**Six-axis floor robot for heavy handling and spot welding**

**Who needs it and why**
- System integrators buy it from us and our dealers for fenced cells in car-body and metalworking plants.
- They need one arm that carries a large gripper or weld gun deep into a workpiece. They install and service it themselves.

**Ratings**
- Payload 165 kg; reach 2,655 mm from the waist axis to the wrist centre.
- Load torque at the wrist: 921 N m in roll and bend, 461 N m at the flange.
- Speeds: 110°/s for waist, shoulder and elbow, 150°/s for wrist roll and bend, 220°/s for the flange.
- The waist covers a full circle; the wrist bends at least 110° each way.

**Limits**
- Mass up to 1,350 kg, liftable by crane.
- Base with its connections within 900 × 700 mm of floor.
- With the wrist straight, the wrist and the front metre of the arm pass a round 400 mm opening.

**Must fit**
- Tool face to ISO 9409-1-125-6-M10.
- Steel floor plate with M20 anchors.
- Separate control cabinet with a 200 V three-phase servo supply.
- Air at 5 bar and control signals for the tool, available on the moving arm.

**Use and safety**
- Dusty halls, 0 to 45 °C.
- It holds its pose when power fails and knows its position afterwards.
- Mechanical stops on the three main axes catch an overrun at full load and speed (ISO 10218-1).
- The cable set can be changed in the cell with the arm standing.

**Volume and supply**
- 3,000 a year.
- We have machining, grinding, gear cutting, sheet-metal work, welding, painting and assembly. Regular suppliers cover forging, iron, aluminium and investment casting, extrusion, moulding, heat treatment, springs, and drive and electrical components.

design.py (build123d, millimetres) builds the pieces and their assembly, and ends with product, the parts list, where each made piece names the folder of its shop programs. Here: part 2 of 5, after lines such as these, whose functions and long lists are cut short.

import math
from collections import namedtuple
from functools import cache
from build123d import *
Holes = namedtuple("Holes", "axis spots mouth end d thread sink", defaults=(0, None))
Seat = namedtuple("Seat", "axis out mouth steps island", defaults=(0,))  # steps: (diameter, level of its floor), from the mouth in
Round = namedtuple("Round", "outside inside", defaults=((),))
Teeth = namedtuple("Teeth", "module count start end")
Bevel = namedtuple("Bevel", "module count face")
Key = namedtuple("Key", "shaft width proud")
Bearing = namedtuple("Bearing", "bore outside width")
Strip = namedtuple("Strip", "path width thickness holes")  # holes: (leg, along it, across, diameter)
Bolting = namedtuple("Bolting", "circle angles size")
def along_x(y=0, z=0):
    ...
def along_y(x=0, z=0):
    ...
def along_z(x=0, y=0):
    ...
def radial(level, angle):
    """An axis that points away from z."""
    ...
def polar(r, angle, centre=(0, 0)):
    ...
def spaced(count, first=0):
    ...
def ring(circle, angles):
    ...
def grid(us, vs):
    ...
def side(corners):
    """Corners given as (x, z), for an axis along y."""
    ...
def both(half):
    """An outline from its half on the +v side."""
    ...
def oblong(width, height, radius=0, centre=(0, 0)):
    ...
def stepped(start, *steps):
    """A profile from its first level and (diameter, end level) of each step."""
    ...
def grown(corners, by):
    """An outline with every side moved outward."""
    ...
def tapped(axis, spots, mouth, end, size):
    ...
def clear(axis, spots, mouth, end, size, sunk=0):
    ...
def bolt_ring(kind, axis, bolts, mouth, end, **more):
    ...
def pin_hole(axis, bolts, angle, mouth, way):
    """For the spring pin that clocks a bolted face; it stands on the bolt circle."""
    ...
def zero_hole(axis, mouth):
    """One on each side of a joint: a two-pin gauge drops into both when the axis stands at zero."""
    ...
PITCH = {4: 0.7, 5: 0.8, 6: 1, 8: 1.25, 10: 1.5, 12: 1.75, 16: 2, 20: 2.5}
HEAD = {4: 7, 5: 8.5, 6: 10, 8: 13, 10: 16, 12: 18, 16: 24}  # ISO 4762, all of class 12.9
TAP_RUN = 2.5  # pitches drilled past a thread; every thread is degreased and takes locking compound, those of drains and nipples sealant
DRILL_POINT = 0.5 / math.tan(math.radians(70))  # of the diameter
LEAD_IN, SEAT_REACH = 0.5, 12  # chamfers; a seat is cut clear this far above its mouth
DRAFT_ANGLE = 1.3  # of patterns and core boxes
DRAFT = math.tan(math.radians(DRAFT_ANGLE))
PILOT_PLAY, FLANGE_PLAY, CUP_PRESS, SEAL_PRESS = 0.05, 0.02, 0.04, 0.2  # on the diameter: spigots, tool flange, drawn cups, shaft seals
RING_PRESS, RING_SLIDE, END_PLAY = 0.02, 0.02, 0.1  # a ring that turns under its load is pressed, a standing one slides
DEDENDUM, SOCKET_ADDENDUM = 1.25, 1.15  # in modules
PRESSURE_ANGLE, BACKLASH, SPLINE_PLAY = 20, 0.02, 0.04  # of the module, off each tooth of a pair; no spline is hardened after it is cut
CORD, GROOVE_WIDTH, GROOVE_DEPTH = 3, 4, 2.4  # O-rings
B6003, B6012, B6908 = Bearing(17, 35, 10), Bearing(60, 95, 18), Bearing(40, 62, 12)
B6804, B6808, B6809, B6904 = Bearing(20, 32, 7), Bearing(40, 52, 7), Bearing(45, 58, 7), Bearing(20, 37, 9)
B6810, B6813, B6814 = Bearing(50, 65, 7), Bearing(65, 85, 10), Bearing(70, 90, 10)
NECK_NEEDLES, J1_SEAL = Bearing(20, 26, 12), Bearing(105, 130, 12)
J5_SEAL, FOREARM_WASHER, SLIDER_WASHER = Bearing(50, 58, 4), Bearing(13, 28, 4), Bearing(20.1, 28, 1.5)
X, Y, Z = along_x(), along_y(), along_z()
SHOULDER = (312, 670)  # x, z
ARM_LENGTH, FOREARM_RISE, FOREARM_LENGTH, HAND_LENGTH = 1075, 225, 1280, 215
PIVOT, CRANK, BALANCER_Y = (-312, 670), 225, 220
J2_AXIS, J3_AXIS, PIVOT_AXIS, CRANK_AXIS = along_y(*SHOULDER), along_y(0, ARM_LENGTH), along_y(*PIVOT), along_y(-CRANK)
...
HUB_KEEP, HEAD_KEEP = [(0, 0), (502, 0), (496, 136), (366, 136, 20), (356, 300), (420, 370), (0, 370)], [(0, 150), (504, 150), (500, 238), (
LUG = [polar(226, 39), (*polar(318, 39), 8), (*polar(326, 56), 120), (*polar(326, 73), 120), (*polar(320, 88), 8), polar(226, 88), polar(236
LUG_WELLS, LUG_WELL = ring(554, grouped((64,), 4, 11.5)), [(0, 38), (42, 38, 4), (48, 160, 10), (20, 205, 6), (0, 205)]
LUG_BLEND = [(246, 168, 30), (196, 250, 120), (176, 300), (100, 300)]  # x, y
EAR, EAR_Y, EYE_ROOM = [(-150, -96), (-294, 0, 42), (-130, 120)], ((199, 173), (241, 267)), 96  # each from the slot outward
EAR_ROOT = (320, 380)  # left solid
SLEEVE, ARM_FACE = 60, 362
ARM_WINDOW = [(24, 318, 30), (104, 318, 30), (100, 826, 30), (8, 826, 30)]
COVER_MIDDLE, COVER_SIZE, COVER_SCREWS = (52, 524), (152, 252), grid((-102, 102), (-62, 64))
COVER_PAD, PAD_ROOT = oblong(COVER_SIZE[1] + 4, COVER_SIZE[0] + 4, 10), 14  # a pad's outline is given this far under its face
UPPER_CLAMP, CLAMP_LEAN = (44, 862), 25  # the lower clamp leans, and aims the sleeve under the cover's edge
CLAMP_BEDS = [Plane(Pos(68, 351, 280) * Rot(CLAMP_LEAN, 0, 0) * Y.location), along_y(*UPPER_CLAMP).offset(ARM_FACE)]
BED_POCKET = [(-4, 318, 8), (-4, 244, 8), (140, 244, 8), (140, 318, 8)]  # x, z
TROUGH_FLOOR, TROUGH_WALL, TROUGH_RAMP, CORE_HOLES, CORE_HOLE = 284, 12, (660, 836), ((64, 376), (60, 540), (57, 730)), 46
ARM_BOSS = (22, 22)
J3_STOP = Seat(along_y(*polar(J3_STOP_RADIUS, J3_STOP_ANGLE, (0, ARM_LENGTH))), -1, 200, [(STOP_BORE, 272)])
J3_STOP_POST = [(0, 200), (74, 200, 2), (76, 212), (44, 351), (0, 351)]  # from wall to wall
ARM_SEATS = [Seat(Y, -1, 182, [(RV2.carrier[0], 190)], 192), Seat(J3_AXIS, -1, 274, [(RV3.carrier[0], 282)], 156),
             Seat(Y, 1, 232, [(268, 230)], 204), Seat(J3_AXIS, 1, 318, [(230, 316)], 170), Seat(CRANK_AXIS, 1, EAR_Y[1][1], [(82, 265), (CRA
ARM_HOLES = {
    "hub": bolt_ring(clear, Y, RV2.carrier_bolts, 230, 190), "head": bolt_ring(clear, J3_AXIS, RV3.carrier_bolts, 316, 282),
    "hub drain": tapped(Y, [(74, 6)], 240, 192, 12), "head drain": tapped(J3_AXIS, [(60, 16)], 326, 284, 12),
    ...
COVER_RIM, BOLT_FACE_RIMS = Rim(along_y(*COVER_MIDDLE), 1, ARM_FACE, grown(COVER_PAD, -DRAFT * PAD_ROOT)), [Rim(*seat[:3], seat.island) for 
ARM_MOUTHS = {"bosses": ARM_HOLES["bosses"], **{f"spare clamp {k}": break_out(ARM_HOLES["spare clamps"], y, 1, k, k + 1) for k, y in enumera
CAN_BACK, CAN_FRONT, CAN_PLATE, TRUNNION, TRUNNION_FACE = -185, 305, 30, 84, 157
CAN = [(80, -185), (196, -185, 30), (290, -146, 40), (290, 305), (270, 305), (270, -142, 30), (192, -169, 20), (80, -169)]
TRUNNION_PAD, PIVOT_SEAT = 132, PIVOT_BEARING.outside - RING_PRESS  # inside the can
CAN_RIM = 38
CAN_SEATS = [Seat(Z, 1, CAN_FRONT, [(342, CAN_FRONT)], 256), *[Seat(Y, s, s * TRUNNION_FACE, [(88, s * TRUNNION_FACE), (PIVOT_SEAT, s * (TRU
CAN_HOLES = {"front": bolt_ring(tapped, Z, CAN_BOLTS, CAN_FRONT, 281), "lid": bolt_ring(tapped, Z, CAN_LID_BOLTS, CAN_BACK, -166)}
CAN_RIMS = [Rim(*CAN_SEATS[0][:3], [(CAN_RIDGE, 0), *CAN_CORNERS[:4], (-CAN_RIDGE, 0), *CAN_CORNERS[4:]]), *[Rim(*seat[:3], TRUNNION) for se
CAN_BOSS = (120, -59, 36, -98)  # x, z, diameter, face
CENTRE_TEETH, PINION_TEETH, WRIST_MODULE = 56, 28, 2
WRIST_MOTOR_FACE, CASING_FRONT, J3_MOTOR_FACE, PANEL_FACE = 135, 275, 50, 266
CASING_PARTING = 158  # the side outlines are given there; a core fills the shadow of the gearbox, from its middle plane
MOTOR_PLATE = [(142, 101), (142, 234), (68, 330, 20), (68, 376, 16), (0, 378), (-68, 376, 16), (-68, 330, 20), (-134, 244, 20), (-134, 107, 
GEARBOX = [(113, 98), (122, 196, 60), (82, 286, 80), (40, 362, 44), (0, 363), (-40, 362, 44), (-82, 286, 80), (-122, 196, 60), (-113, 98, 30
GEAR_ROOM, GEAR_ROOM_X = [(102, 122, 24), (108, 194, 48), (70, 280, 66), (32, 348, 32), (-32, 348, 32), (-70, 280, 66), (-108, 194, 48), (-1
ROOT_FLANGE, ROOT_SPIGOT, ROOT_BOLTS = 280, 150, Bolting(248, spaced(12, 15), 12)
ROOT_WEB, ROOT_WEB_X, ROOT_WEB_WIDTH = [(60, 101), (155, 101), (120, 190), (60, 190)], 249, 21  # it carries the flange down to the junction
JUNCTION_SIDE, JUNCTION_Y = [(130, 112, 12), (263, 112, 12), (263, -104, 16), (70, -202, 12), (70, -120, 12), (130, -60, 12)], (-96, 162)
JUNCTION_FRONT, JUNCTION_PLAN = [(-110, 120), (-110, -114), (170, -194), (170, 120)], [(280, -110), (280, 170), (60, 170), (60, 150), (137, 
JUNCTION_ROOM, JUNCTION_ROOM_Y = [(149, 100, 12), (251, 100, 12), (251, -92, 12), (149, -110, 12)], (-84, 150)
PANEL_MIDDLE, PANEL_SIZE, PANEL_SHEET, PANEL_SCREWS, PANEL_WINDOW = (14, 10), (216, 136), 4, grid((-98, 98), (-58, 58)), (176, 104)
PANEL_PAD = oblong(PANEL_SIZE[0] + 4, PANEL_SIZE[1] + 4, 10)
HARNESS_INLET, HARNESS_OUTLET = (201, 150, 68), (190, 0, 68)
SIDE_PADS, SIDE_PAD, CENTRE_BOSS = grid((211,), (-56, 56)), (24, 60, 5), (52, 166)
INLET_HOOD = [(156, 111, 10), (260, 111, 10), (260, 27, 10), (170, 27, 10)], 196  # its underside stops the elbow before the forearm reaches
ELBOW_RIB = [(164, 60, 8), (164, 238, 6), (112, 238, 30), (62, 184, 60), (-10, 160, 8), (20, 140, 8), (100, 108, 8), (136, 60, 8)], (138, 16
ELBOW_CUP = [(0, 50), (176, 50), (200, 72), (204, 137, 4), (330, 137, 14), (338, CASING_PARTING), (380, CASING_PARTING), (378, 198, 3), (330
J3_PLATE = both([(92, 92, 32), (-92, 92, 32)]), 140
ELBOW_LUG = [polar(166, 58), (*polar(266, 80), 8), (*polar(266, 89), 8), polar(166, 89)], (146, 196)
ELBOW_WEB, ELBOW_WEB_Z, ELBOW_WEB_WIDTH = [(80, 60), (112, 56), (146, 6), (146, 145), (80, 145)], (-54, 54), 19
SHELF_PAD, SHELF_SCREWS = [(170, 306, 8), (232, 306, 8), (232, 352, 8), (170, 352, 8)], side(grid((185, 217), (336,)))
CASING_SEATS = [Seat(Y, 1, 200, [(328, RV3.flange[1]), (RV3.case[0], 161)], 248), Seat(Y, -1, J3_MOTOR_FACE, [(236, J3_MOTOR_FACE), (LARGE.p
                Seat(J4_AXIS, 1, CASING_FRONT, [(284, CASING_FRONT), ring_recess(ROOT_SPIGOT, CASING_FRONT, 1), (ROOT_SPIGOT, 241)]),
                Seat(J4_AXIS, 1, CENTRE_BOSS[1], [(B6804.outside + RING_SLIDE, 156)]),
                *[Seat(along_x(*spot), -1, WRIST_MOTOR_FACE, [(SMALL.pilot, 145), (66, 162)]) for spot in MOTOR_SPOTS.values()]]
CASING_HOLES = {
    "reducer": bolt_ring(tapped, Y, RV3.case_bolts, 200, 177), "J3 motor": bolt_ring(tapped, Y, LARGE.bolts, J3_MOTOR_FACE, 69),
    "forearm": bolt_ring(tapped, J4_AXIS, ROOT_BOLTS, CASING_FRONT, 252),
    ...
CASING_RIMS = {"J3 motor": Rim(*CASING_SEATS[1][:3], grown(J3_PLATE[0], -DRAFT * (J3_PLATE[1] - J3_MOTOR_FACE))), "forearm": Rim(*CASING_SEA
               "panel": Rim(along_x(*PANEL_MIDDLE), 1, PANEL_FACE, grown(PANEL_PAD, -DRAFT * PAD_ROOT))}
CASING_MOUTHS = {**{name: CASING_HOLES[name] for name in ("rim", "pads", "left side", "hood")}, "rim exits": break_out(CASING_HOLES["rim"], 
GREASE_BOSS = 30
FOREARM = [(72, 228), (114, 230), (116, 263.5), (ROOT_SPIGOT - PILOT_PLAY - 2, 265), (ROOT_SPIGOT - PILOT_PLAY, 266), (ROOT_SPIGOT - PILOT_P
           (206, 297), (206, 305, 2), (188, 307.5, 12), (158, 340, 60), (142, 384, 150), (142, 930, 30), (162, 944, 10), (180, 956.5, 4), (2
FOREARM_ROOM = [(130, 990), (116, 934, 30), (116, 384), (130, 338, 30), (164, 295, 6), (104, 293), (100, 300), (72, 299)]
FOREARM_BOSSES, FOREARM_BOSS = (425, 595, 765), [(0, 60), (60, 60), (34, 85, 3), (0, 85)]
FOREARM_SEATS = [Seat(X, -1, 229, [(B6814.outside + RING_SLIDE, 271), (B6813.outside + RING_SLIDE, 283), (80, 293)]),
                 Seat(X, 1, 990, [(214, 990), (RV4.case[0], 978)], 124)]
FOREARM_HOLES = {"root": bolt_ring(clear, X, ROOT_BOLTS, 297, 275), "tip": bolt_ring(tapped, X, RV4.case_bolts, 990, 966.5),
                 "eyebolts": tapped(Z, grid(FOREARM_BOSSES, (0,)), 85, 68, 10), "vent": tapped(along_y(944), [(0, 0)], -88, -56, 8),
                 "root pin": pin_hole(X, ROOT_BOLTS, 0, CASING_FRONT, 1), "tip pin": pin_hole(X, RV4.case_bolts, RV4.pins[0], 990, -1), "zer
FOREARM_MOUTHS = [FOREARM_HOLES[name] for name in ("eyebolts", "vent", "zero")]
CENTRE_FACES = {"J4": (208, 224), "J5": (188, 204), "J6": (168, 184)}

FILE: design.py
STUB_END, SPLINE_START, SPLINE_END = 296, 308, 338
CENTRE_GEARS = {"J4": Round(stepped(208, (116, 224), (76, 229), (70.01, 240), (69.5, 273), (65.01, STUB_END), (51, SPLINE_START), (56, SPLINE_END)),
                            stepped(208, (B6809.outside + RING_SLIDE, 217), (54, 274), (B6808.outside + RING_SLIDE, 283), (47, 290), (44, SPLINE_END))),
                "J5": Round(stepped(188, (116, 204), (48, 208), (45.01, 216), (43.5, 276), (40.01, STUB_END), (31, SPLINE_START), (36, SPLINE_END)),
                            stepped(188, (B6804.outside + RING_SLIDE, 195), (28, 202), (26, SPLINE_END))),
                "J6": Round(stepped(159, (20.01, 166), (23, 168), (116, 184), (23, 188), (20.01, 204), (19.5, STUB_END), (14, SPLINE_START), (19, SPLINE_END)))}
WAVE_SPRING = Bearing(26, 31.5, 3)
SPLINES = {j: Teeth(1, count, SPLINE_START, SPLINE_END) for j, count in (("J4", 54), ("J5", 34), ("J6", 17))}  # packed with moly paste
DRIVE_TUBES = {j: (d, STUB_END + 0.3, end) for j, d, end in (("J4", 62, 974.5), ("J5", 42, 1145), ("J6", 25, 1112.8))}  # outside, from, to; the J6 spline enters 8 before J5's
KEEPER_AXES = {j: radial(STUB_END + 6.3, angle) for j, angle in (("J4", 0), ("J5", 180), ("J6", 0))}
KEEPER_HOLES = {j: tapped(KEEPER_AXES[j], [(0, 0)], d / 2, d / 2 - 8, 5) for j, (d, _, _) in DRIVE_TUBES.items()}
KEY_HOLES = {"J4": [Holes(KEEPER_AXES["J5"], [(0, 0)], 25.5, 20, 6)], "J5": [Holes(KEEPER_AXES["J6"], [(0, 0)], 15.5, 11, 6)], "J6": []}  # to the set screw of the tube inside
SPLINE_RELIEF, SOCKET_PLAY = 6, {"J4": 0.12, "J5": SPLINE_PLAY, "J6": SPLINE_PLAY}  # J4's 54 teeth gather the most pitch error, and one end takes a bought sleeve
SPLINE_DEPTH, J4_SLEEVE_SPLINE, J4_SLEEVE_BORE = 45, Teeth(1, 54, -346, -304), 44
PINIONS = {j: Round(stepped(COLLAR_HEIGHT, (40, a - 1 - WRIST_MOTOR_FACE), (60, b + 1 - WRIST_MOTOR_FACE)), stepped(COLLAR_HEIGHT, (24, b + 1 - WRIST_MOTOR_FACE)))
           for j, (a, b) in CENTRE_FACES.items()}
PINION_WASHER, SHIM = Bearing(10.5, 30, 6), 0.5  # a shim under each cartridge, picked from 0.3 to 0.7, sets its bevels' backlash
CROSS_SPACER, NECK_SPACER = Bearing(17.1, 22, 31), Bearing(40.1, 45, 46)  # the nuts draw the inner rings against these, matched to their cartridges
NECK_SEALS = {"J5": (Bearing(45, 55, 4), 56), "J6": (Bearing(19.9, 26, 4), 161)}
ANVIL_WAY, NEEDLES_AT = 25.5, 148
BIG_BEVEL, SMALL_BEVEL = Bevel(2.5, 26, 10), Bevel(2.5, 18, 9)  # mitre pairs; levels run from the apex
BEVEL_ROOT = ((1.15, 0.74), (1.26, 0.3))  # the rounded root: modules deep, share of the gap's width
GAP_RUN = (0.55, 1.1)  # a tooth gap runs between these shares of the cone distance
# The J5 pinion's bore lets a tube anvil through to the inner ring of the 6904 while the J6 pinion is pressed in. Needle bearing and seal follow from the rear.
J5_BEVEL_SHAFT = Round(stepped(37, (46, 42), (40.01, 111), (37.5, 115), (40, 124), (31, 136), (36, 166)),
                       stepped(28, (B6904.outside - 0.01, 37), (33, 39), (ANVIL_WAY, NEEDLES_AT), (NECK_NEEDLES.outside - CUP_PRESS, 166)))
J6_BEVEL_SHAFT = Round(stepped(26.5, (23, 28), (20.01, 44), (19.98, 165.6), (14, 176), (18.9, 206)))
CROSS_SHAFT = Round(stepped(26.5, (22, 31), (17.01, 97), (13.5, 100), (16, 107)))
J5_BEVEL_GEAR, J6_BEVEL_GEAR = Round(stepped(37, (40, 47)), stepped(28, (20, 47))), Round(stepped(26.5, (28, 34)), stepped(19, (14, 34)))
BEVEL_SPLINES = {"J5": Teeth(1, 34, 136, 166), "J6": Teeth(1, 17, 176, 206)}
J5_KEY, J6_KEY, CROSS_KEY, CROSS_KEY_AT, CROSS_KEY_LENGTH, CROSS_KEY_FLOOR = Key(20, 6, 2.5), Key(14, 5, 2), Key(17, 5, 2), 89.2, 14, 5.5
CROSS_KEY_ANGLES = (0, 180)
NECK_SEAT, CROSS_SEAT, CROSS_GROOVE = B6908.outside + RING_SLIDE, B6003.outside + RING_SLIDE, B6810.bore - 2 * GROOVE_DEPTH
NECK_FLANGE, CROSS_FLANGE, NECK_GROOVE = 204 + SHIM, 76 + SHIM, 188
NECK_CARTRIDGE = Round(stepped(42, (71, 140), (72 - PILOT_PLAY, NECK_GROOVE), (72 - 2 * GROOVE_DEPTH, NECK_GROOVE + GROOVE_WIDTH), (72 - PILOT_PLAY, NECK_FLANGE), (102, 212)),
                       stepped(42, (NECK_SEAT, 54), (55, 60), (53, 100 - END_PLAY), (NECK_SEAT, 114), (63, 212)))
NECK_BOLTS, NECK_BEARINGS, LOCK_NUT = Bolting(88, spaced(4, 45), 6), (42, 100), Bearing(40, 58, 9)
CROSS_CARTRIDGE = Round(stepped(31, (49.98, 62), (CROSS_GROOVE, 62 + GROOVE_WIDTH), (49.98, CROSS_FLANGE), (74, 82)), stepped(31, (CROSS_SEAT, 41), (30, 72 - END_PLAY), (CROSS_SEAT, 82)))
CROSS_BOLTS, CROSS_BEARINGS, CROSS_FLATS = Bolting(62, (0, 180), 5), (31, 72), 52
NECK_HOLES, CROSS_HOLES = bolt_ring(clear, Z, NECK_BOLTS, 212, NECK_FLANGE), bolt_ring(clear, Z, CROSS_BOLTS, 82, CROSS_FLANGE)
NECK_SHIM, CROSS_SHIM = (102, 102, 51, 72.5), (74, 56, 26, 50.5)  # length, width, corner, bore
J5_SPIGOT = Round(stepped(-50, (76 - PILOT_PLAY, -44)), stepped(-50, (60, -44)))
J5_CARRIER_HOLES = bolt_ring(clear, Z, RV5.carrier_bolts, *RV5.carrier[1:], sunk=11)
SIDE_TEETH = Teeth(2, 24, 83.5, 98)
SIDE_CENTRES = SIDE_TEETH.module * SIDE_TEETH.count
SIDE_GEAR, IDLER_SEAT = Round(stepped(82, (22, 83.5), (52, 98)), stepped(82, (17, 98))), B6003.outside - 0.01
IDLER = Round(stepped(80, (42, 83.5), (52, 98), (42, 102)), stepped(80, (IDLER_SEAT, 90), (30, 92), (IDLER_SEAT, 102)))
IDLER_BEARINGS, IDLER_CIRCLIP, IDLER_GROOVE = (80, 92), Bearing(16.2, 21, 1), 102 + END_PLAY  # DIN 471
IDLER_PIN = Round(stepped(60, (16.03, 76), (22, 80), (B6003.bore - RING_SLIDE, 106)))
CROSS_AXES, IDLER_AXIS = (Y, along_y(2 * SIDE_CENTRES)), along_y(SIDE_CENTRES)

# ---------------------------------------------------------------- wrist housings and tool flange
NECK = [(0, -244), (170, -244), (170, -192, 3), (122, -192), (122, -187), (104, -166, 40), (104, -60), (94, -20), (0, -20)]
NECK_FLAT, NECK_ROOM = [(-184, 62), (-162, 44, 20), (0, 44), (0, 62)], stepped(-138, (75, -10))  # room for the hand at full bend
BARREL, BARREL_Y, BEVEL_ROOM = 120, (-48, 50), (78, -38, 37)
WRIST_SEATS = [Seat(X, -1, -244, [(174, -244), (RV4.carrier[0], -240), (106, -204), (72, -136)]), Seat(Y, -1, BARREL_Y[0], [(124, BARREL_Y[0]), (76, -36)]),
               Seat(Y, 1, BARREL_Y[1], [(114, BARREL_Y[1]), (B6810.outside - RING_PRESS, 43), (J5_SEAL.outside, 34)])]
WRIST_HOLES = {"roll": bolt_ring(clear, X, RV4.carrier_bolts, -192, -240), "cartridge": bolt_ring(tapped, X, NECK_BOLTS, -204, -192),
               "bend": bolt_ring(tapped, Y, RV5.carrier_bolts, BARREL_Y[0], -23), "drain": tapped(along_y(-135, 0), [(0, 0)], -56, -33, 12),
               "J4 pin": pin_hole(X, RV4.carrier_bolts, RV4.pins[1], RV4.carrier[2], 1), "J5 pin": pin_hole(Y, RV5.carrier_bolts, RV5.pins[1], BARREL_Y[0], 1),
               "J4 zero": zero_hole(along_z(-218), 85), "J5 zero": zero_hole(Z, BARREL / 2)}
# The hand meets a pad at 128 degrees, and the neck's flat at 129, when the pad has given a third. All four faces are milled.
J5_BUFFER, J5_BUFFER_AT, J5_STOP, STRIKE_BAND = (40, 40, 6), -120, 129, 62
PAD_POCKET, PAD_SINK, STRIKE_POCKET, STRIKE_SINK = (40.4, 40.4, 6), 1, (48, 48, 8), 3  # in the neck and in the hand
HAND_FACE, FORK, CHEEK_FACE, GEAR_FLOOR, SIDE_COVER = 134, 54, 108, 76, 6
GASKET, GASKET_SQUEEZED = 1, 0.8
HAND_WEDGE = both([(HAND_FACE, 90), *[((NECK_FLAT[1][1] - z * math.cos(math.radians(J5_STOP))) / math.sin(math.radians(J5_STOP)), z) for z in (90, 8)]])
HAND_WEDGE.insert(3, (62.5, 0))
STRIKE_FACES = [Plane(Rot(0, s * J5_STOP, 0) * Pos(J5_BUFFER_AT, 0, s * NECK_FLAT[1][1]) * Rot(90 + 90 * s, 0, 0)) for s in (1, -1)]
HAND_NOSE = [(0, 50), (146, 50), (157, 119), (194, 121), (194, 134), (0, 134)]  # the pattern parts through both axes
CHEEK, GEAR_POCKET = both([(132, 50, 6), (44, 60, 60), (-66, 58, 36)]), both([(124.5, 40, 12), (-36, 40, 20)])
HAND_RING, HAND_WEB = [(0, -105), (206, -105), (206, -85, 3), (178, -84), (176, -FORK, 4), (0, -FORK)], [(128, 0), (128, 53), (40, 74), (40, 0)]
HAND_RECESS, HAND_ROOM = (128, 126), (52, -20, 40)
HAND_SEATS = [Seat(Y, -1, -105, [(210, RV5.flange[2]), (RV5.case[0], -FORK + 0.5)]), Seat(X, 1, HAND_FACE, [(198, HAND_FACE), (RV6.case[0], 129)], 126),
              Seat(CROSS_AXES[0], 1, GEAR_FLOOR, [(50, 52)]), Seat(CROSS_AXES[1], 1, GEAR_FLOOR, [(50, 38)]), Seat(IDLER_AXIS, 1, GEAR_FLOOR, [(16, 59)])]
HAND_HOLES = {"ring": bolt_ring(tapped, Y, RV5.case_bolts, -105, -82), "nose": bolt_ring(tapped, X, RV6.case_bolts, HAND_FACE, 117),
              "cover": tapped(Y, side(both([(108, 45.5), (44, 51), (-8, 50), (-52, 32)])), CHEEK_FACE, 95, 5),
              "cartridges": tapped(Y, grid((-31, 31), (0, 2 * SIDE_CENTRES)), GEAR_FLOOR, 63, 5),
              "plugs": tapped(X, grid((0,), (-56, 56)), 90, 130, 8),  # grease outlets
              "J5 pin": pin_hole(Y, RV5.case_bolts, RV5.pins[0], RV5.flange[2], 1), "J6 pin": pin_hole(X, RV6.case_bolts, RV6.pins[0], HAND_FACE, -1),
              "J5 zero": zero_hole(along_z(0, -96), 103), "J6 zero": zero_hole(along_y(127.5), -97)}
COVER_PLUGS = tapped(Z, side(grid((-6,), (-25, 25))), SIDE_COVER, -2, 5)  # they vent the side gears while these are greased
COVER_SEAM, COVER_SEAM_AT = (2, 0.6), HAND_HOLES["cover"].spots[1][1]  # across the side cover, from screw to screw: width, depth
J5_COVER = Round([(150, -135), (170, -127), (206, -127), (206, -117)], stepped(-126, (130, -123), (160, -117 - GROOVE_DEPTH), (160 + 2 * GROOVE_WIDTH, -117)))
J5_COVER_BOLTS = Bolting(RV5.case_bolts.circle, spaced(4, 45), 5)  # into the reducer's flange; the heads of its own bolts stand free in the cover's holes
J5_COVER_HOLES = [bolt_ring(clear, Z, J5_COVER_BOLTS, -127, -117), tapped(Z, [(0, 0)], -135, -122, 10), Holes(Z, ring(*RV5.case_bolts[:2]), -127, -117, HEAD[8] + 1.5)]
RV5_COVER_THREADS = bolt_ring(tapped, Z, J5_COVER_BOLTS, RV5.flange[1], RV5.flange[2])
TOOL_FLANGE = Round(stepped(191, (159.97, HAND_LENGTH)), stepped(191, (118, 195), (40, 207), (80, HAND_LENGTH)))  # ISO 9409-1-125-6-M10
TOOL_HOLES = {"carrier": bolt_ring(clear, Z, RV6.carrier_bolts, HAND_LENGTH, 195, sunk=9),
              "tool": tapped(Z, ring(125, spaced(6)), HAND_LENGTH, 187, 10), "pin": Holes(Z, ring(125, (90,)), HAND_LENGTH, 203, 10),
              "carrier pin": pin_hole(Z, RV6.carrier_bolts, RV6.pins[1], RV6.carrier[2], 1), "zero": zero_hole(radial(197, 180), 80)}

# ---------------------------------------------------------------- folded sheet, by its middle line
CLAMP = Strip([(-66, 1), (-32, 1), (-32, CLAMP_HEIGHT + 1), (32, CLAMP_HEIGHT + 1), (32, 1), (66, 1)], 46, SHEET, [(0, 13, 0, 6.6), (4, 21, 0, 6.6)])
GROMMET, GROMMET_HOLE = Bearing(64, 78, 7), 70
CABLE_GUIDE = Strip([(0, 1.5), (104, 1.5), (104, 98)], 108, 3, [(0, 20, 14, 9), (0, 20, -42, 9), (1, 54, 4, GROMMET_HOLE)])
CABLE_GUIDE_AT, GUIDE_EYE = (50, BRACKET_Y[1] + 3, 480), (154, 358.5, 484)
SHELF = Strip([(0, 1.5), (34, 1.5), (34, 156)], 136, 3, [(0, 12, -16, 9), (0, 12, 16, 9), (1, 128, -53, 6.6), (1, 128, 53, 6.6)])
SHELF_AT, SHELF_SEAT = (201, 116, 348), (35.5, 0, 129.5)  # on the casing; where it carries its clamp

# ---------------------------------------------------------------- fittings: thread, its length, hexagon, its height, steps above
NIPPLE, DRAIN_BOLT = (10, 8, 11, 5, ((4.5, 9), (6.5, 13))), (12, 16, 18, 7.5)
PANEL_SOCKET, AIR_FITTING = (16, 14, 24, 6, ((22, 24), (26, 36))), (16, 12, 24, 14, ((20, 60), (16, 98)))
BULKHEAD_HOLE, AIR_BORE, THIN_NUT, BUFFER_STUD = 16.5, 4, (16, 24, 8), 14
EARTH_LUG, EARTH_BARREL = Bearing(6.5, 12, 1), (6, 20)
CLINCH_NUT, PLATE_NUT = (Round(stepped(-0.9, (shank, 0), (body, 2)), stepped(-0.9, (size, 2))) for size, shank, body in ((4, 5.4, 7.9), (5, 6.4, 8.7)))
SIGNAL_LEAD, BATTERY_LEAD = 6, 4


# ================================================================ features
def rounded(corners):
    """Each corner as [point], or as [start, middle, end] of its arc."""
    out = []
    for before, corner, after in zip([corners[-1], *corners], corners, [*corners[1:], corners[0]]):
        p = Vector(corner[:2])
        if len(corner) < 3 or not corner[2]:
            out.append([p])
            continue
        a, b = (Vector(before[:2]) - p).normalized(), (Vector(after[:2]) - p).normalized()
        half, r = math.acos(a.dot(b)) / 2, corner[2]
        out.append([p + a * (r / math.tan(half)), p + (a + b).normalized() * (r / math.sin(half) - r), p + b * (r / math.tan(half))])
    return out


def outline(corners):
    runs = rounded(corners)
    edges = []
    for run, following in zip(runs, [*runs[1:], runs[0]]):
        if len(run) == 3:
            edges.append(Edge.make_three_point_arc(*run))
        if (following[0] - run[-1]).length > 1e-6:
            edges.append(Edge.make_line(run[-1], following[0]))
    return Face(Wire(edges))


def octagon(flats, radius):
    return [(*polar(flats / 2 / math.cos(math.pi / 8), a), radius) for a in spaced(8, 22.5)]


def turned_about(axis, angle):
    return Plane(axis.location * Rot(0, 0, angle))


def revolved(profile):
    return Solid.revolve(Plane.XZ * outline([(c[0] / 2, *c[1:]) for c in profile]), 360, Axis.Z)


def spin(axis, profile, mode=Mode.ADD):
    """Revolves a profile of diameters and levels."""
    sketch = axis.location * (Plane.XZ * outline([(c[0] / 2, *c[1:]) for c in profile]))
    revolve(sketch, Axis(axis.origin, axis.z_dir), mode=mode)


def disc(axis, d, start, end, bore=0, mode=Mode.ADD):
    spin(axis, [(bore, start), (d, start), (d, end), (bore, end)], mode)


def slab(axis, corners, start, end, edge=0, mode=Mode.ADD):
    """Extrudes an outline between two levels, with both rims rounded to edge."""
    solid = extrude(axis.offset(start) * outline(corners), end - start, dir=axis.z_dir, mode=Mode.PRIVATE).solid()
    if edge:
        levels = solid.edges().group_by(Axis(axis.origin, axis.z_dir))
        solid = solid.fillet(edge, levels[0] + levels[-1])
    add(solid, mode=mode)


def tapered(axis, corners, parting, *ends, edge=0, angle=DRAFT_ANGLE):
    """An outline that lies in a parting, extruded with draft to one end or two, whose rims are rounded to edge."""
    halves = []
    for end in ends:
        pull = Plane(axis.offset(parting).origin, z_dir=axis.z_dir * (end - parting))
        solid = Solid.extrude(axis.offset(parting) * outline(corners), axis.z_dir * (end - parting))
        along = Axis(pull.origin, pull.z_dir)
        solid = solid.draft(solid.faces().sort_by(along)[1:-1], pull, angle)
        halves.append(solid.fillet(edge, solid.faces().sort_by(along)[-1].edges()) if edge else solid)
    return halves[0].fuse(*halves[1:]) if halves[1:] else halves[0]


def draw(*sizes, mode=Mode.ADD, **more):
    add(tapered(*sizes, **more), mode=mode)


def web(middle, corners, width, root, edge=0):
    """A rib about its middle plane, which thins with draft from the plane of its root."""
    solid = Solid.extrude(middle.offset(-width / 2) * outline(corners), middle.z_dir * width)
    solid = solid.draft(solid.faces().filter_by(middle), root, DRAFT_ANGLE)
    flanks = solid.faces().sort_by(Axis(middle.origin, middle.z_dir))
    return solid.fillet(edge, flanks[0].edges() + flanks[-1].edges()) if edge else solid


def ribs(corners, angles, width, edge):
    """Radial ribs that hang from a roof."""
    rib = web(Y, side(corners), width, Plane((0, 0, max(c[1] for c in corners)), z_dir=(0, 0, -1)), edge)
    return [rib.rotate(Axis.Z, angle) for angle in angles]


def mouths(holes, lift=0):
    """The place of each hole's mouth, z pointing out of the metal."""
    out = 1 if holes.mouth > holes.end else -1
    return [holes.axis.location * Pos(u, v, holes.mouth + out * lift) * Rot(0 if out > 0 else 180, 0, 0) for u, v in holes.spots]


def drilled_depth(holes):
    return abs(holes.end - holes.mouth) + (TAP_RUN * PITCH[holes.thread] if holes.thread else 0.5)


def drill(*patterns):
    """Holes with their drill points, threads and counterbores."""
    tools = []
    for holes in patterns:
        depth, deep = abs(holes.end - holes.mouth), drilled_depth(holes)
        first = [(holes.thread, -depth)] if holes.thread else [(holes.sink[0], -holes.sink[1])] if holes.sink else []
        tool = revolved([(0, 0.5), *stepped(0.5, *first, (holes.d, -deep)), (0, -deep - DRILL_POINT * holes.d)])
        tools += [place * tool for place in mouths(holes)]
    if tools:
        add(tools, mode=Mode.SUBTRACT)


def machine(*seats):
    """Faces and stepped bores, each bore with its lead-in."""
    tools = []
    for seat in seats:
        profile = [(seat.island, seat.mouth + seat.out * SEAT_REACH)]
        top = seat.mouth
        for d, floor in seat.steps:
            if floor != top:
                profile += [(d + 2 * LEAD_IN, profile[-1][1]), (d + 2 * LEAD_IN, top), (d, top - seat.out * LEAD_IN)]
            profile += [(d, profile[-1][1]), (d, floor)]
            top = floor
        tools.append(seat.axis.location * revolved([*dict.fromkeys(profile), (seat.island, top)]))
    add(tools, mode=Mode.SUBTRACT)


def mouth_size(holes):
    return holes.sink[0] if holes.sink else holes.thread or holes.d


def countersink(*patterns):
    """Chamfers the mouths of holes."""
    cone = lambda d: revolved([(0, LEAD_IN), (d + 4 * LEAD_IN, LEAD_IN), (d - 2 * LEAD_IN, -2 * LEAD_IN), (0, -2 * LEAD_IN)])
    add([place * cone(mouth_size(holes)) for holes in patterns for place in mouths(holes)], mode=Mode.SUBTRACT)


def break_rims(*rims):
    """Chamfers the outer edges of milled faces."""
    for axis, out, level, plan in rims:
        low, high = level - out * 2 * LEAD_IN, level + out * LEAD_IN
        if isinstance(plan, list):
            foot = grown(plan, LEAD_IN)
            add(Solid.extrude(axis.offset(low) * outline(foot), axis.z_dir * (high - low)) - tapered(axis, foot, low, high, angle=45), mode=Mode.SUBTRACT)
        else:
            spin(axis, [(plan + 2 * LEAD_IN, low), (plan + 2 * LEAD_IN, high), (plan - 4 * LEAD_IN, high)], Mode.SUBTRACT)

def chamfered(profile, size=LEAD_IN):
    """A closed profile, outside rising first, with its square outer corners broken."""
    points = [Vector(d / 2, z) for d, z in profile]
    out = []
    for before, p, after in zip([points[-1], *points], points, [*points[1:], points[0]]):
        a, b = p - before, after - p
        if p.X and a.cross(b).Z > 0 and abs(a.dot(b)) < 1e-9 and min(a.length, b.length) > 2 * size:
            out += [p - a.normalized() * size, p + b.normalized() * size]
        else:
            out.append(p)
    return [(round(2 * p.X, 4), round(p.Y, 4)) for p in out]


def section(piece):
    """The closed profile of a turned piece; a bore that stops short is blind."""
    (_, low), (_, high), inside = piece.outside[0], piece.outside[-1], list(piece.inside)
    if not inside:
        inside = [(0, low), (0, high)]
    elif inside[0][1] > low:
        inside = [(0, low), (0, inside[0][1]), *inside]
    return chamfered([*piece.outside, *reversed(inside)])


def half_tooth(module, count, r, thinner):
    """Half the angle, in degrees, of an involute tooth at radius r."""
    angle, pitch = math.radians(PRESSURE_ANGLE), module * count / 2
    roll = math.acos(min(pitch * math.cos(angle) / r, 1))
    return math.degrees((math.pi / 2 - thinner) * module / (2 * pitch) + math.tan(angle) - angle - math.tan(roll) + roll)


def gear_outline(teeth, thinner, addendum=1.05):
    """Involute teeth, one of them on +x."""
    m, pitch = teeth.module, teeth.module * teeth.count / 2
    root, tip = pitch - DEDENDUM * m, pitch + addendum * m
    foot = max(root, pitch * math.cos(math.radians(PRESSURE_ANGLE)))
    edges = []
    for a in spaced(teeth.count):
        flank = lambda r, s, turn=0: polar(r, a + turn + s * half_tooth(m, teeth.count, r, thinner))
        for s in (-1, 1):
            edges.append(Edge.make_three_point_arc(flank(foot, s), flank(pitch, s), flank(tip, s)))
            if foot > root:
                edges.append(Edge.make_line(flank(root, s), flank(foot, s)))
        edges += [Edge.make_line(flank(tip, -1), flank(tip, 1)), Edge.make_line(flank(root, 1), flank(root, -1, 360 / teeth.count))]
    return Face(Wire(edges))


def spline_corners(teeth, play):
    """The outline of the broach for a socket with this play."""
    m, facets = teeth.module, 1 + 68 // teeth.count
    radii = [m * (teeth.count / 2 - DEDENDUM + (DEDENDUM + SOCKET_ADDENDUM) * k / facets) for k in range(facets + 1)]
    return [polar(r, a + s * half_tooth(m, teeth.count, r, -play)) for a in spaced(teeth.count) for s in (-1, 1) for r in radii[::-s]]


def hob(teeth):
    shape = gear_outline(teeth, BACKLASH if teeth.module > 1 else SPLINE_PLAY)
    gaps = Face(Wire.make_circle(teeth.module * (teeth.count / 2 + 2)), [shape.outer_wire()])
    extrude(Z.offset(teeth.start) * gaps, teeth.end - teeth.start, dir=(0, 0, 1), mode=Mode.SUBTRACT)


def on_cone(bevel, height, share=1, across=0):
    """A point of a mitre gear: height over the pitch cone at the heel, drawn toward the apex to share."""
    pitch = bevel.module * bevel.count / 2
    return Vector(pitch + height / math.sqrt(2), across, pitch - height / math.sqrt(2)) * share


def toe_share(bevel):
    return 1 - bevel.face / (bevel.module * bevel.count / math.sqrt(2))


def bevel_blank(bevel, shank):
    """The turned shape of a mitre gear with its shank or hub."""
    toe, heel = on_cone(bevel, bevel.module, toe_share(bevel)), on_cone(bevel, bevel.module)
    head = [(round(2 * p.X, 2), round(p.Z, 2)) for p in (toe, heel, on_cone(bevel, -1.5 * bevel.module))]
    dish = on_cone(bevel, -1.5 * bevel.module, toe_share(bevel))
    inside = list(shank.inside)
    if bevel == BIG_BEVEL:
        inside = [(head[0][0] - 1, head[0][1]), (round(2 * dish.X, 2), inside[0][1]), *inside]
    elif inside:
        inside[0] = (inside[0][0], head[0][1])
    return Round([*head, (head[-1][0], shank.outside[0][1]), *shank.outside], inside)


def bevel_gap(bevel):
    """The corners of one tooth gap at the heel, on +x."""
    m, count = bevel.module, bevel.count * math.sqrt(2)
    pitch = m * count / 2
    flank = [polar(r, 180 / count - half_tooth(m, count, r, BACKLASH)) for r in (pitch + h * m for h in (1.3, 0.6, 0, -0.5, -0.85))]
    flank += [(pitch - depth * m, share * flank[-1][1]) for depth, share in BEVEL_ROOT]
    return [on_cone(bevel, u - pitch, 1, v) for u, v in both(flank)]


def cut_bevel(bevel, first_gap):
    ends = [Wire.make_polygon([p * share for p in bevel_gap(bevel)]) for share in GAP_RUN]
    gap = Solid.make_loft(ends, ruled=True)
    add([gap.rotate(Axis.Z, a) for a in spaced(bevel.count, first_gap)], mode=Mode.SUBTRACT)


def keyway_top(key):
    return key.shaft / 2 + key.proud + 0.3


def keyway(key, start, end):
    slab(Z, both([(keyway_top(key), key.width / 2), (0, key.width / 2)]), start, end, mode=Mode.SUBTRACT)


def keyed_stub(key, start, end, fit):
    disc(Z, key.shaft + fit, start, end)
    slab(Z, both([(key.shaft / 2 + key.proud, key.width / 2 - 0.01), (0, key.width / 2 - 0.01)]), start + 2, end - 2)


def groove(bore, level, into):
    """For an O-ring in a face."""
    disc(Z, bore + 2 * GROOVE_WIDTH - 1, level, level + into * GROOVE_DEPTH, bore - 1, Mode.SUBTRACT)


def even(rows, count):
    """Rows at even steps, on curves that pass through the given ones and never overshoot them."""
    steps = [math.hypot(b[0] - a[0], max(abs(v - u) for u, v in zip(a[1:], b[1:]))) for a, b in zip(rows, rows[1:])]
    rates = [[(v - u) / h for u, v in zip(a, b)] for a, b, h in zip(rows, rows[1:], steps)]
    slopes = [rates[0], *([2 * p * q / (p + q) if p * q > 0 else 0 for p, q in zip(a, b)] for a, b in zip(rates, rates[1:])), rates[-1]]
    out = []
    for i in range(count):
        s, k = i * sum(steps) / (count - 1), 0
        while k < len(steps) - 1 and s > steps[k]:
            s, k = s - steps[k], k + 1
        t, h = s / steps[k], steps[k]
        out.append([(1 + 2 * t) * (1 - t) ** 2 * a + t * (1 - t) ** 2 * h * p + t * t * (3 - 2 * t) * b + t * t * (t - 1) * h * q
                    for a, b, p, q in zip(rows[k], rows[k + 1], slopes[k], slopes[k + 1])])
    return out


def flow(rows, wall=0):
    """A smooth body through rounded sections that have draft from the parting, or the room inside its wall."""
    rows, sections = even(rows, 3 * len(rows) // 2), []
    for before, (z, x0, x1, y0, y1), after in zip([rows[0], *rows], rows, [*rows[1:], rows[-1]]):
        rear, front = (DRAFT * math.hypot(1, (after[k] - before[k]) / (after[0] - before[0])) for k in (1, 2))
        faces = []
        for y in (y0 + wall, y1 - wall):
            depth = abs(y - ARM_PARTING)
            start, end = x0 + wall + rear * depth, x1 - wall - front * depth
            faces += [(x, y, min(ARM_EDGE - wall, 0.85 * depth, 0.42 * (end - start))) for x in (start, end)]
        corners = [faces[0], faces[1], (x1 - wall, ARM_PARTING), faces[3], faces[2], (x0 + wall, ARM_PARTING)]
        sections.append((Z.offset(z) * outline(corners)).outer_wire())
    return Solid.make_loft(sections)


def pads(holes, d, depth):
    """A round pad under each hole of a pattern."""
    pad = revolved([(0, 0), (d, 0, 2), (d + depth / 4, -depth), (0, -depth)])
    return [place * pad for place in mouths(holes)]


def boss(*sizes):
    add(pads(*sizes))


def fold(strip):
    """A strip bent along its path in x and z, with its holes."""
    path, t = [Vector(p) for p in strip.path], strip.thickness
    ways = [(b - a).normalized() for a, b in zip(path, path[1:])]
    lefts = [Vector(-w.Y, w.X) for w in ways]
    skins = []
    for s in (1, -1):
        corners = [(p + (a + b) * (s * t / 2), t if s * a.cross(b).Z > 0 else 2 * t) for p, a, b in zip(path[1:], lefts, lefts[1:])]
        skins += [(path[0] + lefts[0] * (s * t / 2), 0), *corners, (path[-1] + lefts[-1] * (s * t / 2), 0)][::s]
    slab(Y, side([(p.X, p.Y, r) for p, r in skins]), -strip.width / 2, strip.width / 2)
    for leg, distance, across, d in strip.holes:
        p = path[leg] + ways[leg] * distance
        disc(Plane((p.X, across, p.Y), z_dir=(lefts[leg].X, 0, lefts[leg].Y)), d, -t, t, mode=Mode.SUBTRACT)


def pierce(spots, d, thickness):
    add([Pos(*spot, -1) * Solid.make_cylinder(d / 2, thickness + 2) for spot in spots], mode=Mode.SUBTRACT)


def connector_screws(housing, places, level=0):
    return tapped(Z, [corner[:2] for u in places for corner in oblong(CONNECTOR_SCREWS, housing.screws, 0, (u, 0))], level, -2, 4)


def connector_windows(housing, places):
    return [oblong(CONNECTOR_WINDOW, housing.window, 4, (u, 0)) for u in places]


# ================================================================ castings: the body, then its machining
def base_room():
    return tapered(Z, BASE_ROOM, BASE_SKIRT, BASE_ROOF, edge=8)


def base_windows():
    return [tapered(X, side(HARNESS_WINDOW), BOX_SEAT[1][0] - 2, BRACKET_SEAT[0] - 6),
            tapered(BATTERY_AXIS, oblong(BATTERY_CASE + 5, BATTERY_CASE + 5, 12), BASE_SIDE + 2, BASE_SIDE - 25)]


@cache
def base_body():
    with BuildPart() as p:
        slab(Z, BOX_SEAT, BASE_SKIRT, UPSTAND_TOP)
        draw(Z, BOX_SEAT_CORE, BASE_SKIRT, UPSTAND_TOP, mode=Mode.INTERSECT)
        draw(Z, BASE_PLAN, BASE_SKIRT, BASE_TOP, edge=6)
        draw(Z, UPSTAND, BASE_SKIRT, UPSTAND_TOP, edge=4)
        slab(X, side(both([(DATUM_PAD[2], DATUM_PAD[1] / 2 - 2, 4), (BASE_SKIRT, DATUM_PAD[1] / 2)])), DATUM_PAD[0] - 15, DATUM_PAD[0])
        chamfer(p.faces().sort_by(Axis.X)[-1].edges().sort_by(Axis.Z)[1:], 3 * LEAD_IN)
        draw(BATTERY_AXIS, oblong(BATTERY_LID[1] + 2, BATTERY_LID[0] + 2, 14), BASE_SIDE - 10, BASE_SIDE)
        add(base_room(), mode=Mode.SUBTRACT)
        add([tapered(Z, plan, BASE_SKIRT, 0, FOOT_HEIGHT) for plan in FEET])
        disc(Z, RV1.case[0] + 20, BASE_ROOF - 1, BASE_TOP + 1, mode=Mode.SUBTRACT)
        spin(Z, BASE_BOSS)
        add(ribs(BASE_RIB, BASE_RIB_ANGLES, BASE_RIB_WIDTH, 3))
        draw(along_z(*REAR_BOSS[:2]), oblong(*REAR_BOSS_PLAN), UPSTAND_TOP - 6, REAR_BOSS[2], edge=6)
        slab(along_z(BRACKET_SEAT[0] + BRACKET_SEAT_PLAN[0] / 2), oblong(*BRACKET_SEAT_PLAN), BRACKET_SEAT[2] - 30, BASE_ROOF + 2)
        draw(along_z(DRAIN_BOSS[0], DRAIN_BOSS[3] - 15), oblong(DRAIN_BOSS[2], 30, 5), BASE_TOP - 2, DRAIN_BOSS[1] + DRAIN_BOSS[2] / 2, edge=3)
        for spot in BASE_HOLES["front lifting"].spots:
            spin(along_z(*spot), [(0, LIFTING_BOSS[1]), (*LIFTING_BOSS, 4), (LIFTING_BOSS[0] + 4, BASE_ROOF + 2), (0, BASE_ROOF + 2)])
        add(base_windows(), mode=Mode.SUBTRACT)
    return p.part


def saddle_room():
    return tapered(Y, side(SADDLE_POCKET), SADDLE_SPLIT, *SADDLE_POCKET_Y, edge=6) + tapered(Y, side(SADDLE_CORE), SADDLE_SPLIT, *SADDLE_CORE_Y, edge=4)


@cache
def turret_body():
    with BuildPart() as shoulder:
        draw(Y, side(SADDLE), WALL_SPLIT, *SADDLE_Y, edge=8)
        add(saddle_room(), mode=Mode.SUBTRACT)
        spin(J2_AXIS, [(0, -110), (270, -110), (270, -38), (298, -30), (320, 40), (320, 120), (0, 120)], Mode.SUBTRACT)
        spin(J2_AXIS, COLLAR)
        slab(X, COLLAR_SLOPE, 0, 2 * SHOULDER[0], mode=Mode.SUBTRACT)
        spin(J2_AXIS, HOUSING)
        add([tapered(Y, side(corners), WALL_SPLIT, *span, edge=4) for corners, span in (FRONT_STOP, REAR_STOP, REAR_CHEEK)])
        boss(TURRET_HOLES["eyebolt"], EYE_BOSS[2], 26)
        slab(Z, FLUTE, DECK[0], 2 * SHOULDER[1], mode=Mode.SUBTRACT)
    with BuildPart() as arch:
        draw(Y, side(ARCH), WALL_SPLIT, *ARCH_Y, edge=5)
        draw(Y, side(ARCH_WINDOW), WALL_SPLIT, 0, 100, angle=-DRAFT_ANGLE, mode=Mode.SUBTRACT)
        disc(PIVOT_AXIS, PIVOT_BOSS, PIVOT_FACES[1], ARCH_Y[0] + 10)
        draw(along_y(*ARCH_PAD[0]), oblong(*ARCH_PAD[1], 14), ARCH_Y[0] + 10, PIVOT_FACES[1], edge=2)
    with BuildPart() as bracket:
        draw(Y, side(BRACKET), BRACKET_Y[0] - 10, BRACKET_Y[1], edge=5)
        slab(X, [(0, 0), *[(BRACKET_Y[0] + DRAFT * (z - PIVOT[1]), z) for z in (0, 800)], (0, 800)], -400, 400, mode=Mode.SUBTRACT)
        disc(PIVOT_AXIS, PIVOT_BOSS, BRACKET_Y[1] - 10, PIVOT_FACES[0])
        draw(along_y(*BRACKET_PAD[0]), oblong(*BRACKET_PAD[1], 6), BRACKET_Y[1] - 10, PIVOT_FACES[0], edge=2)
        draw(Z, BRACKET_FOOT, DECK[0], *BRACKET_FOOT_Z, edge=4)
        add(web(X.offset(BRACKET_RIB_X), BRACKET_RIB, BRACKET_RIB_WIDTH, Z.offset(DECK[1]), 4))
    with BuildPart() as p:
        spin(Z, TURRET_FOOT)
        spin(J1_MOTOR_AXIS, [(0, RV1.carrier[2] + 2), (PINION_BOSS, RV1.carrier[2] + 2), (PINION_BOSS + 4, DECK[0] + 5), (0, DECK[0] + 5)])
        spin(Z, [(0, TURRET_FOOT[0][1]), TURRET_FOOT[0], TURRET_FOOT[-1], (0, TURRET_FOOT[-1][1])], Mode.SUBTRACT)
        draw(Z, DECK_PLAN, *DECK, edge=6)
        draw(J1_MOTOR_AXIS, PEDESTAL_WAIST, DECK[1], J1_MOTOR_FACE - 5)
        draw(J1_MOTOR_AXIS, PEDESTAL, J1_MOTOR_FACE - PEDESTAL_TOP, J1_MOTOR_FACE)
        spin(J1_MOTOR_AXIS, PEDESTAL_BORE, Mode.SUBTRACT)
        add([rib for corners, angles in ((GUSSET, GUSSET_ANGLES), (STRUT, STRUT_ANGLES), (RIB, RIB_ANGLES)) for rib in ribs(corners, angles, GUSSET_WIDTH, 4)])
        add([shoulder.part, arch.part, bracket.part])
    return p.part


@cache
def arm_trough(wall=0):
    """The hollow for the harness and the lower clamp, or that with its wall."""
    bed = CLAMP_BEDS[0].origin
    on_bed = lambda y: (y, bed.Z + (bed.Y - y) / math.tan(math.radians(CLAMP_LEAN)))
    floor = [on_bed(ARM_FACE + 20), (*on_bed(TROUGH_FLOOR), 60), (TROUGH_FLOOR, TROUGH_RAMP[0], 60), (ARM_FACE - 2, TROUGH_RAMP[1]), (ARM_FACE + 20, TROUGH_RAMP[1])]
    plan = [*BED_POCKET, (*ARM_WINDOW[1][:2], 18), *ARM_WINDOW[2:], (*ARM_WINDOW[0][:2], 18)]
    with BuildPart() as p:
        draw(Y, side(grown(plan, wall)), ARM_FACE + 10, TROUGH_FLOOR - 20)
        slab(X, grown(floor, wall), -HUB_RADIUS, HUB_RADIUS, mode=Mode.INTERSECT)
    return p.part


def core_holes():
    return [along_y(*spot).location * revolved([(0, TROUGH_FLOOR - 15), (CORE_HOLE + 2, TROUGH_FLOOR - 15), (CORE_HOLE - 2, ARM_FACE - 15), (0, ARM_FACE - 15)]) for spot in CORE_HOLES]


@cache
def arm_room():
    with BuildPart() as p:
        add(flow([row for row in ARM_ROWS if 0 < row[0] < 1000], ARM_WALL))
        add([Y.location * revolved(HUB_KEEP), J3_AXIS.location * revolved(HEAD_KEEP), J3_STOP.axis.location * revolved(J3_STOP_POST), arm_trough(TROUGH_WALL),
             tapered(Y, side(oblong(*EAR_ROOT, 12, (-HUB_RADIUS, 0))), ARM_PARTING, 0, ARM_FACE, angle=-DRAFT_ANGLE)], mode=Mode.SUBTRACT)
        for spot in LUG_WELLS:
            spin(along_y(*spot), LUG_WELL)
    return p.part


@cache
def arm_outside():
    bed, fall = CLAMP_BEDS[0].origin, 200 * DRAFT
    low, high = ARM_ROWS[0][0] + 0.2, ARM_ROWS[-1][0] - 0.2
    with BuildPart() as lug:
        draw(Y, side(LUG[0]), LUG[1][1], LUG[1][0], LUG_BLEND[-1][1], edge=4)
        slab(Z, [(-50, 0), (300, 0), (300, LUG[1][1]), *LUG_BLEND, (100, LUG[1][1]), (-50, LUG[1][1])], 0, 400, mode=Mode.INTERSECT)
    with BuildPart() as p:
        add(flow(ARM_ROWS))
        ends = [(GATE_FLAT / 2, low), (200, low + fall), (200, high - fall)]
        slab(along_x(ARM_PARTING), [*ends, (0, high), *[(-y, z) for y, z in reversed(ends)]], -300, 300, mode=Mode.INTERSECT)
        add([lug.part, *[tapered(Y, side(EAR), *span, edge=4) for span in EAR_Y], J3_STOP.axis.location * revolved(J3_STOP_POST), *pads(ARM_HOLES["bosses"], *ARM_BOSS),
             tapered(along_y(*COVER_MIDDLE), COVER_PAD, ARM_FACE - PAD_ROOT, ARM_FACE),
             tapered(CLAMP_BEDS[1], oblong(*CLAMP_PAD, 10), -20, 0, edge=3), tapered(along_y(bed.X, bed.Z), oblong(*CLAMP_PAD, 10), bed.Y - 20, ARM_FACE + 6)])
        (inner, _), (outer, _) = EAR_Y
        hollows = ((Y, (HUB_RELIEF, HUB_SCOOP, HUB_POCKET)), (J3_AXIS, (HEAD_RELIEF, HEAD_SCOOP, HEAD_POCKET)),
                   (CRANK_AXIS, ([(0, inner), (EYE_ROOM, inner), (EYE_ROOM - 2, outer), (0, outer)],)))
        add([arm_trough(), *[axis.location * revolved(profile) for axis, profiles in hollows for profile in profiles]], mode=Mode.SUBTRACT)
    return p.part


@cache
def balancer_can_body():
    """Its pattern parts at y = 0; flange and bosses have draft from there."""
    back = CAN_FRONT - CAN_RIM
    with BuildPart() as p:
        slab(Z, CAN_RIMS[0].plan, back - 1, CAN_FRONT)
        slab(X, [(0, back), *[(s * 200, z) for s, z in ((1, back + 200 * DRAFT), (1, 0), (-1, 0), (-1, back + 200 * DRAFT))]], -200, 200, mode=Mode.SUBTRACT)
        spin(along_y(*CAN_BOSS[:2]), [(0, CAN_BOSS[3]), (*CAN_BOSS[2:], 2), (CAN_BOSS[2] + 5, -20), (0, -20)])
        disc(Z, CAN[4][0] + 6, CAN_BACK, CAN_FRONT, mode=Mode.SUBTRACT)
        for s in (1, -1):
            spin(Y, [(0, s * TRUNNION_FACE), (TRUNNION, s * TRUNNION_FACE), (TRUNNION + 3, s * 110), (0, s * 110)])
        disc(Z, 2 * TRUNNION_PAD, CAN_BACK, CAN_FRONT, mode=Mode.SUBTRACT)
        spin(Z, CAN)
    return p.part


@cache
def gear_room():
    with BuildPart() as p:
        draw(X, GEAR_ROOM, sum(GEAR_ROOM_X) / 2, *GEAR_ROOM_X, edge=3)
        spin(J4_AXIS, [(0, GEAR_ROOM_X[1] - 5), (ROOT_SPIGOT - 6, GEAR_ROOM_X[1] - 5), (ROOT_SPIGOT - 9, CASING_FRONT + 25), (0, CASING_FRONT + 25)])
        spin(J4_AXIS, [(0, GEAR_ROOM_X[0] - 1), (CENTRE_BOSS[0] + 6, GEAR_ROOM_X[0] - 1), CENTRE_BOSS, (0, CENTRE_BOSS[1])], Mode.SUBTRACT)
    return p.part


@cache
def junction_room():
    with BuildPart() as p:
        draw(Y, side(JUNCTION_ROOM), JUNCTION_ROOM_Y[1] - 8, *JUNCTION_ROOM_Y, edge=6)
        disc(along_z(*HARNESS_INLET[:2]), HARNESS_INLET[2], 54, 125)
        spin(along_y(*HARNESS_OUTLET[:2]), [(0, -70), (HARNESS_OUTLET[2] + 1, -70), (HARNESS_OUTLET[2] - 2, -136), (0, -136)])
    return p.part


def panel_window():
    return tapered(along_x(*PANEL_MIDDLE), oblong(*PANEL_WINDOW, 12), PANEL_FACE + 4, PANEL_FACE - 30)


@cache
def elbow_casing_body():
    nipple, back = CASING_HOLES["J3 nipple"], GEAR_ROOM_X[0]
    with BuildPart() as gearbox:
        slab(X, MOTOR_PLATE, WRIST_MOTOR_FACE, back + 5)
        slab(Z, [(back + 2, 0), *both([(back + 2 - 150 * DRAFT, 150), (0, 150)])], 0, 400, mode=Mode.INTERSECT)
        slab(X, GEARBOX, WRIST_MOTOR_FACE + 20, CASING_FRONT - 20)
        spin(J4_AXIS, [(0, GEAR_ROOM_X[1] - 10), (ROOT_FLANGE + 1, GEAR_ROOM_X[1], 6), (ROOT_FLANGE, CASING_FRONT), (0, CASING_FRONT)])
        add(web(X.offset(ROOT_WEB_X), ROOT_WEB, ROOT_WEB_WIDTH, Y.offset(ROOT_WEB[0][0]), 3))
        draw(Y, side(SHELF_PAD), 30, SHELF_AT[1], edge=3)
        for name in ("gear nipple", "gear drain"):
            boss(CASING_HOLES[name], GREASE_BOSS, 14)
    with BuildPart() as p:
        draw(Y, side(JUNCTION_SIDE), CASING_PARTING, *JUNCTION_Y, edge=3)
        slab(X, JUNCTION_FRONT, 0, CASING_FRONT, mode=Mode.INTERSECT)
        slab(Z, JUNCTION_PLAN, -FOREARM_RISE, FOREARM_RISE, mode=Mode.INTERSECT)
        add([web(Z.offset(z), ELBOW_WEB, ELBOW_WEB_WIDTH, Plane((0, CASING_PARTING, 0), z_dir=(0, -1, 0))) for z in ELBOW_WEB_Z])
        draw(Y, *J3_PLATE, J3_MOTOR_FACE)
        draw(along_y(nipple.mouth + 9.5), oblong(GREASE_BOSS, 20, 5), J3_PLATE[1], nipple.axis.origin.Y - GREASE_BOSS / 2, edge=3)
        spin(Y, [(0, 70), (180, 70), (182, 148), (280, 148), (280, 210), (0, 210)], Mode.SUBTRACT)
        spin(Y, ELBOW_CUP)
        add([gearbox.part, tapered(Y, side(ELBOW_RIB[0]), CASING_PARTING, *ELBOW_RIB[1], edge=3), tapered(Y, side(ELBOW_LUG[0]), CASING_PARTING, *ELBOW_LUG[1], edge=3),
             tapered(Y, side(INLET_HOOD[0]), CASING_PARTING, INLET_HOOD[1], edge=5),
             tapered(along_x(*PANEL_MIDDLE), PANEL_PAD, PANEL_FACE - PAD_ROOT, PANEL_FACE),
             *[tapered(along_y(*spot), oblong(*SIDE_PAD), JUNCTION_Y[0] + 1, JUNCTION_Y[0] - SIDE_PAD[2]) for spot in SIDE_PADS]])
        add([gear_room(), junction_room(), panel_window()], mode=Mode.SUBTRACT)
    return p.part

@cache
def forearm_body():
    with BuildPart() as p:
        spin(X, FOREARM + FOREARM_ROOM)
        for x in FOREARM_BOSSES:
            spin(along_z(x), FOREARM_BOSS)
        boss(FOREARM_HOLES["vent"], 18, 20)
    return p.part


@cache
def wrist_housing_body():
    with BuildPart() as p:
        spin(X, NECK)
        for s in (1, -1):
            slab(Y, side([(c[0], s * c[1], *c[2:]) for c in NECK_FLAT]), -BARREL, BARREL, mode=Mode.SUBTRACT)
        spin(Y, [(0, BARREL_Y[0]), (BARREL, BARREL_Y[0]), (BARREL, BARREL_Y[1], 6), (0, BARREL_Y[1])])
        boss(WRIST_HOLES["drain"], GREASE_BOSS, 12)
        spin(X, [(0, NECK_ROOM[0][1]), *NECK_ROOM, (0, NECK_ROOM[-1][1])], Mode.SUBTRACT)
        disc(Y, *BEVEL_ROOM, mode=Mode.SUBTRACT)
    return p.part


@cache
def tilting_housing_body():
    with BuildPart() as nose:
        spin(X, HAND_NOSE)
        slab(Y, side(HAND_WEDGE), -CHEEK_FACE, CHEEK_FACE, mode=Mode.INTERSECT)
    with BuildPart() as p:
        front, rear = ((x + math.copysign(DRAFT * z, x), 0) for x, z, _ in (CHEEK[0], CHEEK[2]))
        slab(Y, side([front, *CHEEK[:3], rear, *CHEEK[3:]]), FORK, CHEEK_FACE)
        add([web(Y.offset(-FORK - 18), side([(x, s * z) for x, z in HAND_WEB]), 32, Plane((0, 0, 0), z_dir=(0, 0, s))) for s in (1, -1)])
        spin(Y, HAND_RING)
        mouth = FORK + BARREL * DRAFT
        slab(X, [(FORK, 0), (mouth, BARREL), (-mouth, BARREL), (-FORK, 0), (-mouth, -BARREL), (mouth, -BARREL)], -HAND_FACE, HAND_FACE, mode=Mode.SUBTRACT)
        add(nose.part)
        disc(X, *HAND_RECESS, HAND_FACE, mode=Mode.SUBTRACT)
        disc(X, HAND_ROOM[0] + 4, 2 * SIDE_CENTRES + 6, HAND_FACE, mode=Mode.SUBTRACT)
        disc(CROSS_AXES[1], *HAND_ROOM, mode=Mode.SUBTRACT)
    return p.part


def make_base():
    with BuildPart() as p:
        add(base_body())
        machine(*BASE_SEATS)
        drill(*BASE_HOLES.values())
        countersink(*BASE_MOUTHS.values())
        break_rims(BASE_RIM, *SOLE_RIMS)
    return p.part


def make_turret():
    with BuildPart() as p:
        add(turret_body())
        machine(*TURRET_SEATS)
        for axis in STOP_AXES:
            spin(axis, [(0, STOP_FLOOR), (STOP_POCKET, STOP_FLOOR), (STOP_POCKET, STOP_FACE - STOP_CHAMFER), (STOP_POCKET + 2 * STOP_CHAMFER + 2, STOP_FACE + 1), (0, STOP_FACE + 1)], Mode.SUBTRACT)
        drill(*TURRET_HOLES.values())
        countersink(*TURRET_MOUTHS.values())
        break_rims(FOOT_RIM, PEDESTAL_RIM, *PIVOT_RIMS)
    return p.part


def make_lower_arm():
    with BuildPart() as p:
        add(arm_outside())
        add([arm_room(), *core_holes()], mode=Mode.SUBTRACT)
        machine(*ARM_SEATS, J3_STOP)
        drill(*ARM_HOLES.values())
        countersink(*ARM_MOUTHS.values())
        break_rims(COVER_RIM, *BOLT_FACE_RIMS)
    return p.part


def make_balancer_can():
    with BuildPart() as p:
        add(balancer_can_body())
        machine(*CAN_SEATS)
        drill(*CAN_HOLES.values())
        break_rims(*CAN_RIMS)
    return p.part


def make_elbow_casing():
    with BuildPart() as p:
        add(elbow_casing_body())
        machine(*CASING_SEATS)
        drill(*CASING_HOLES.values())
        countersink(*CASING_MOUTHS.values())
        break_rims(*CASING_RIMS.values())
    return p.part


def make_forearm():
    with BuildPart() as p:
        add(forearm_body())
        machine(*FOREARM_SEATS)
        drill(*FOREARM_HOLES.values())
        countersink(*FOREARM_MOUTHS)
    return p.part


def make_wrist_housing():
    with BuildPart() as p:
        add(wrist_housing_body())
        for s in (1, -1):
            slab(along_z(J5_BUFFER_AT), oblong(*PAD_POCKET), s * (NECK_FLAT[1][1] - PAD_SINK), s * BARREL / 2, mode=Mode.SUBTRACT)
        machine(*WRIST_SEATS)
        drill(*WRIST_HOLES.values())
    return p.part


def make_tilting_housing():
    with BuildPart() as p:
        add(tilting_housing_body())
        slab(Y, side(GEAR_POCKET), GEAR_FLOOR, CHEEK_FACE, mode=Mode.SUBTRACT)
        for face in STRIKE_FACES:
            slab(face, oblong(*STRIKE_POCKET), -STRIKE_SINK, 1, mode=Mode.SUBTRACT)
        machine(*HAND_SEATS)
        drill(*HAND_HOLES.values())
    return p.part


# ================================================================ turned pieces
def make_turned(piece, *holes):
    with BuildPart() as p:
        spin(Z, section(piece))
        drill(*holes)
    return p.part


def make_gear(piece, *teeth, key=None, relief=None, holes=()):
    with BuildPart() as p:
        spin(Z, section(piece))
        for row in teeth:
            hob(row)
        if key:
            keyway(key, piece.outside[0][1], relief[1] if relief else piece.outside[-1][1])
        if relief:
            disc(Z, *relief, mode=Mode.SUBTRACT)
        drill(*holes)
    return p.part


def make_cable_tube():
    return make_turned(CABLE_TUBE, CABLE_TUBE_HOLES)


def make_j1_centre_gear():
    return make_gear(J1_GEAR, J1_GEAR_TEETH, holes=[J1_GEAR_HOLES])


def make_j1_pinion():
    return make_gear(J1_PINION, J1_PINION_TEETH, key=LARGE.key, relief=J1_KEY_RELIEF)


def centre_teeth(joint):
    return Teeth(WRIST_MODULE, CENTRE_TEETH, *CENTRE_FACES[joint])


def pinion_teeth(joint):
    return Teeth(WRIST_MODULE, PINION_TEETH, *(z for _, z in PINIONS[joint].outside[-2:]))


def make_centre_gear(joint):
    return make_gear(CENTRE_GEARS[joint], centre_teeth(joint), SPLINES[joint], holes=KEY_HOLES[joint])


def make_pinion(joint):
    return make_gear(PINIONS[joint], pinion_teeth(joint), key=SMALL.key)
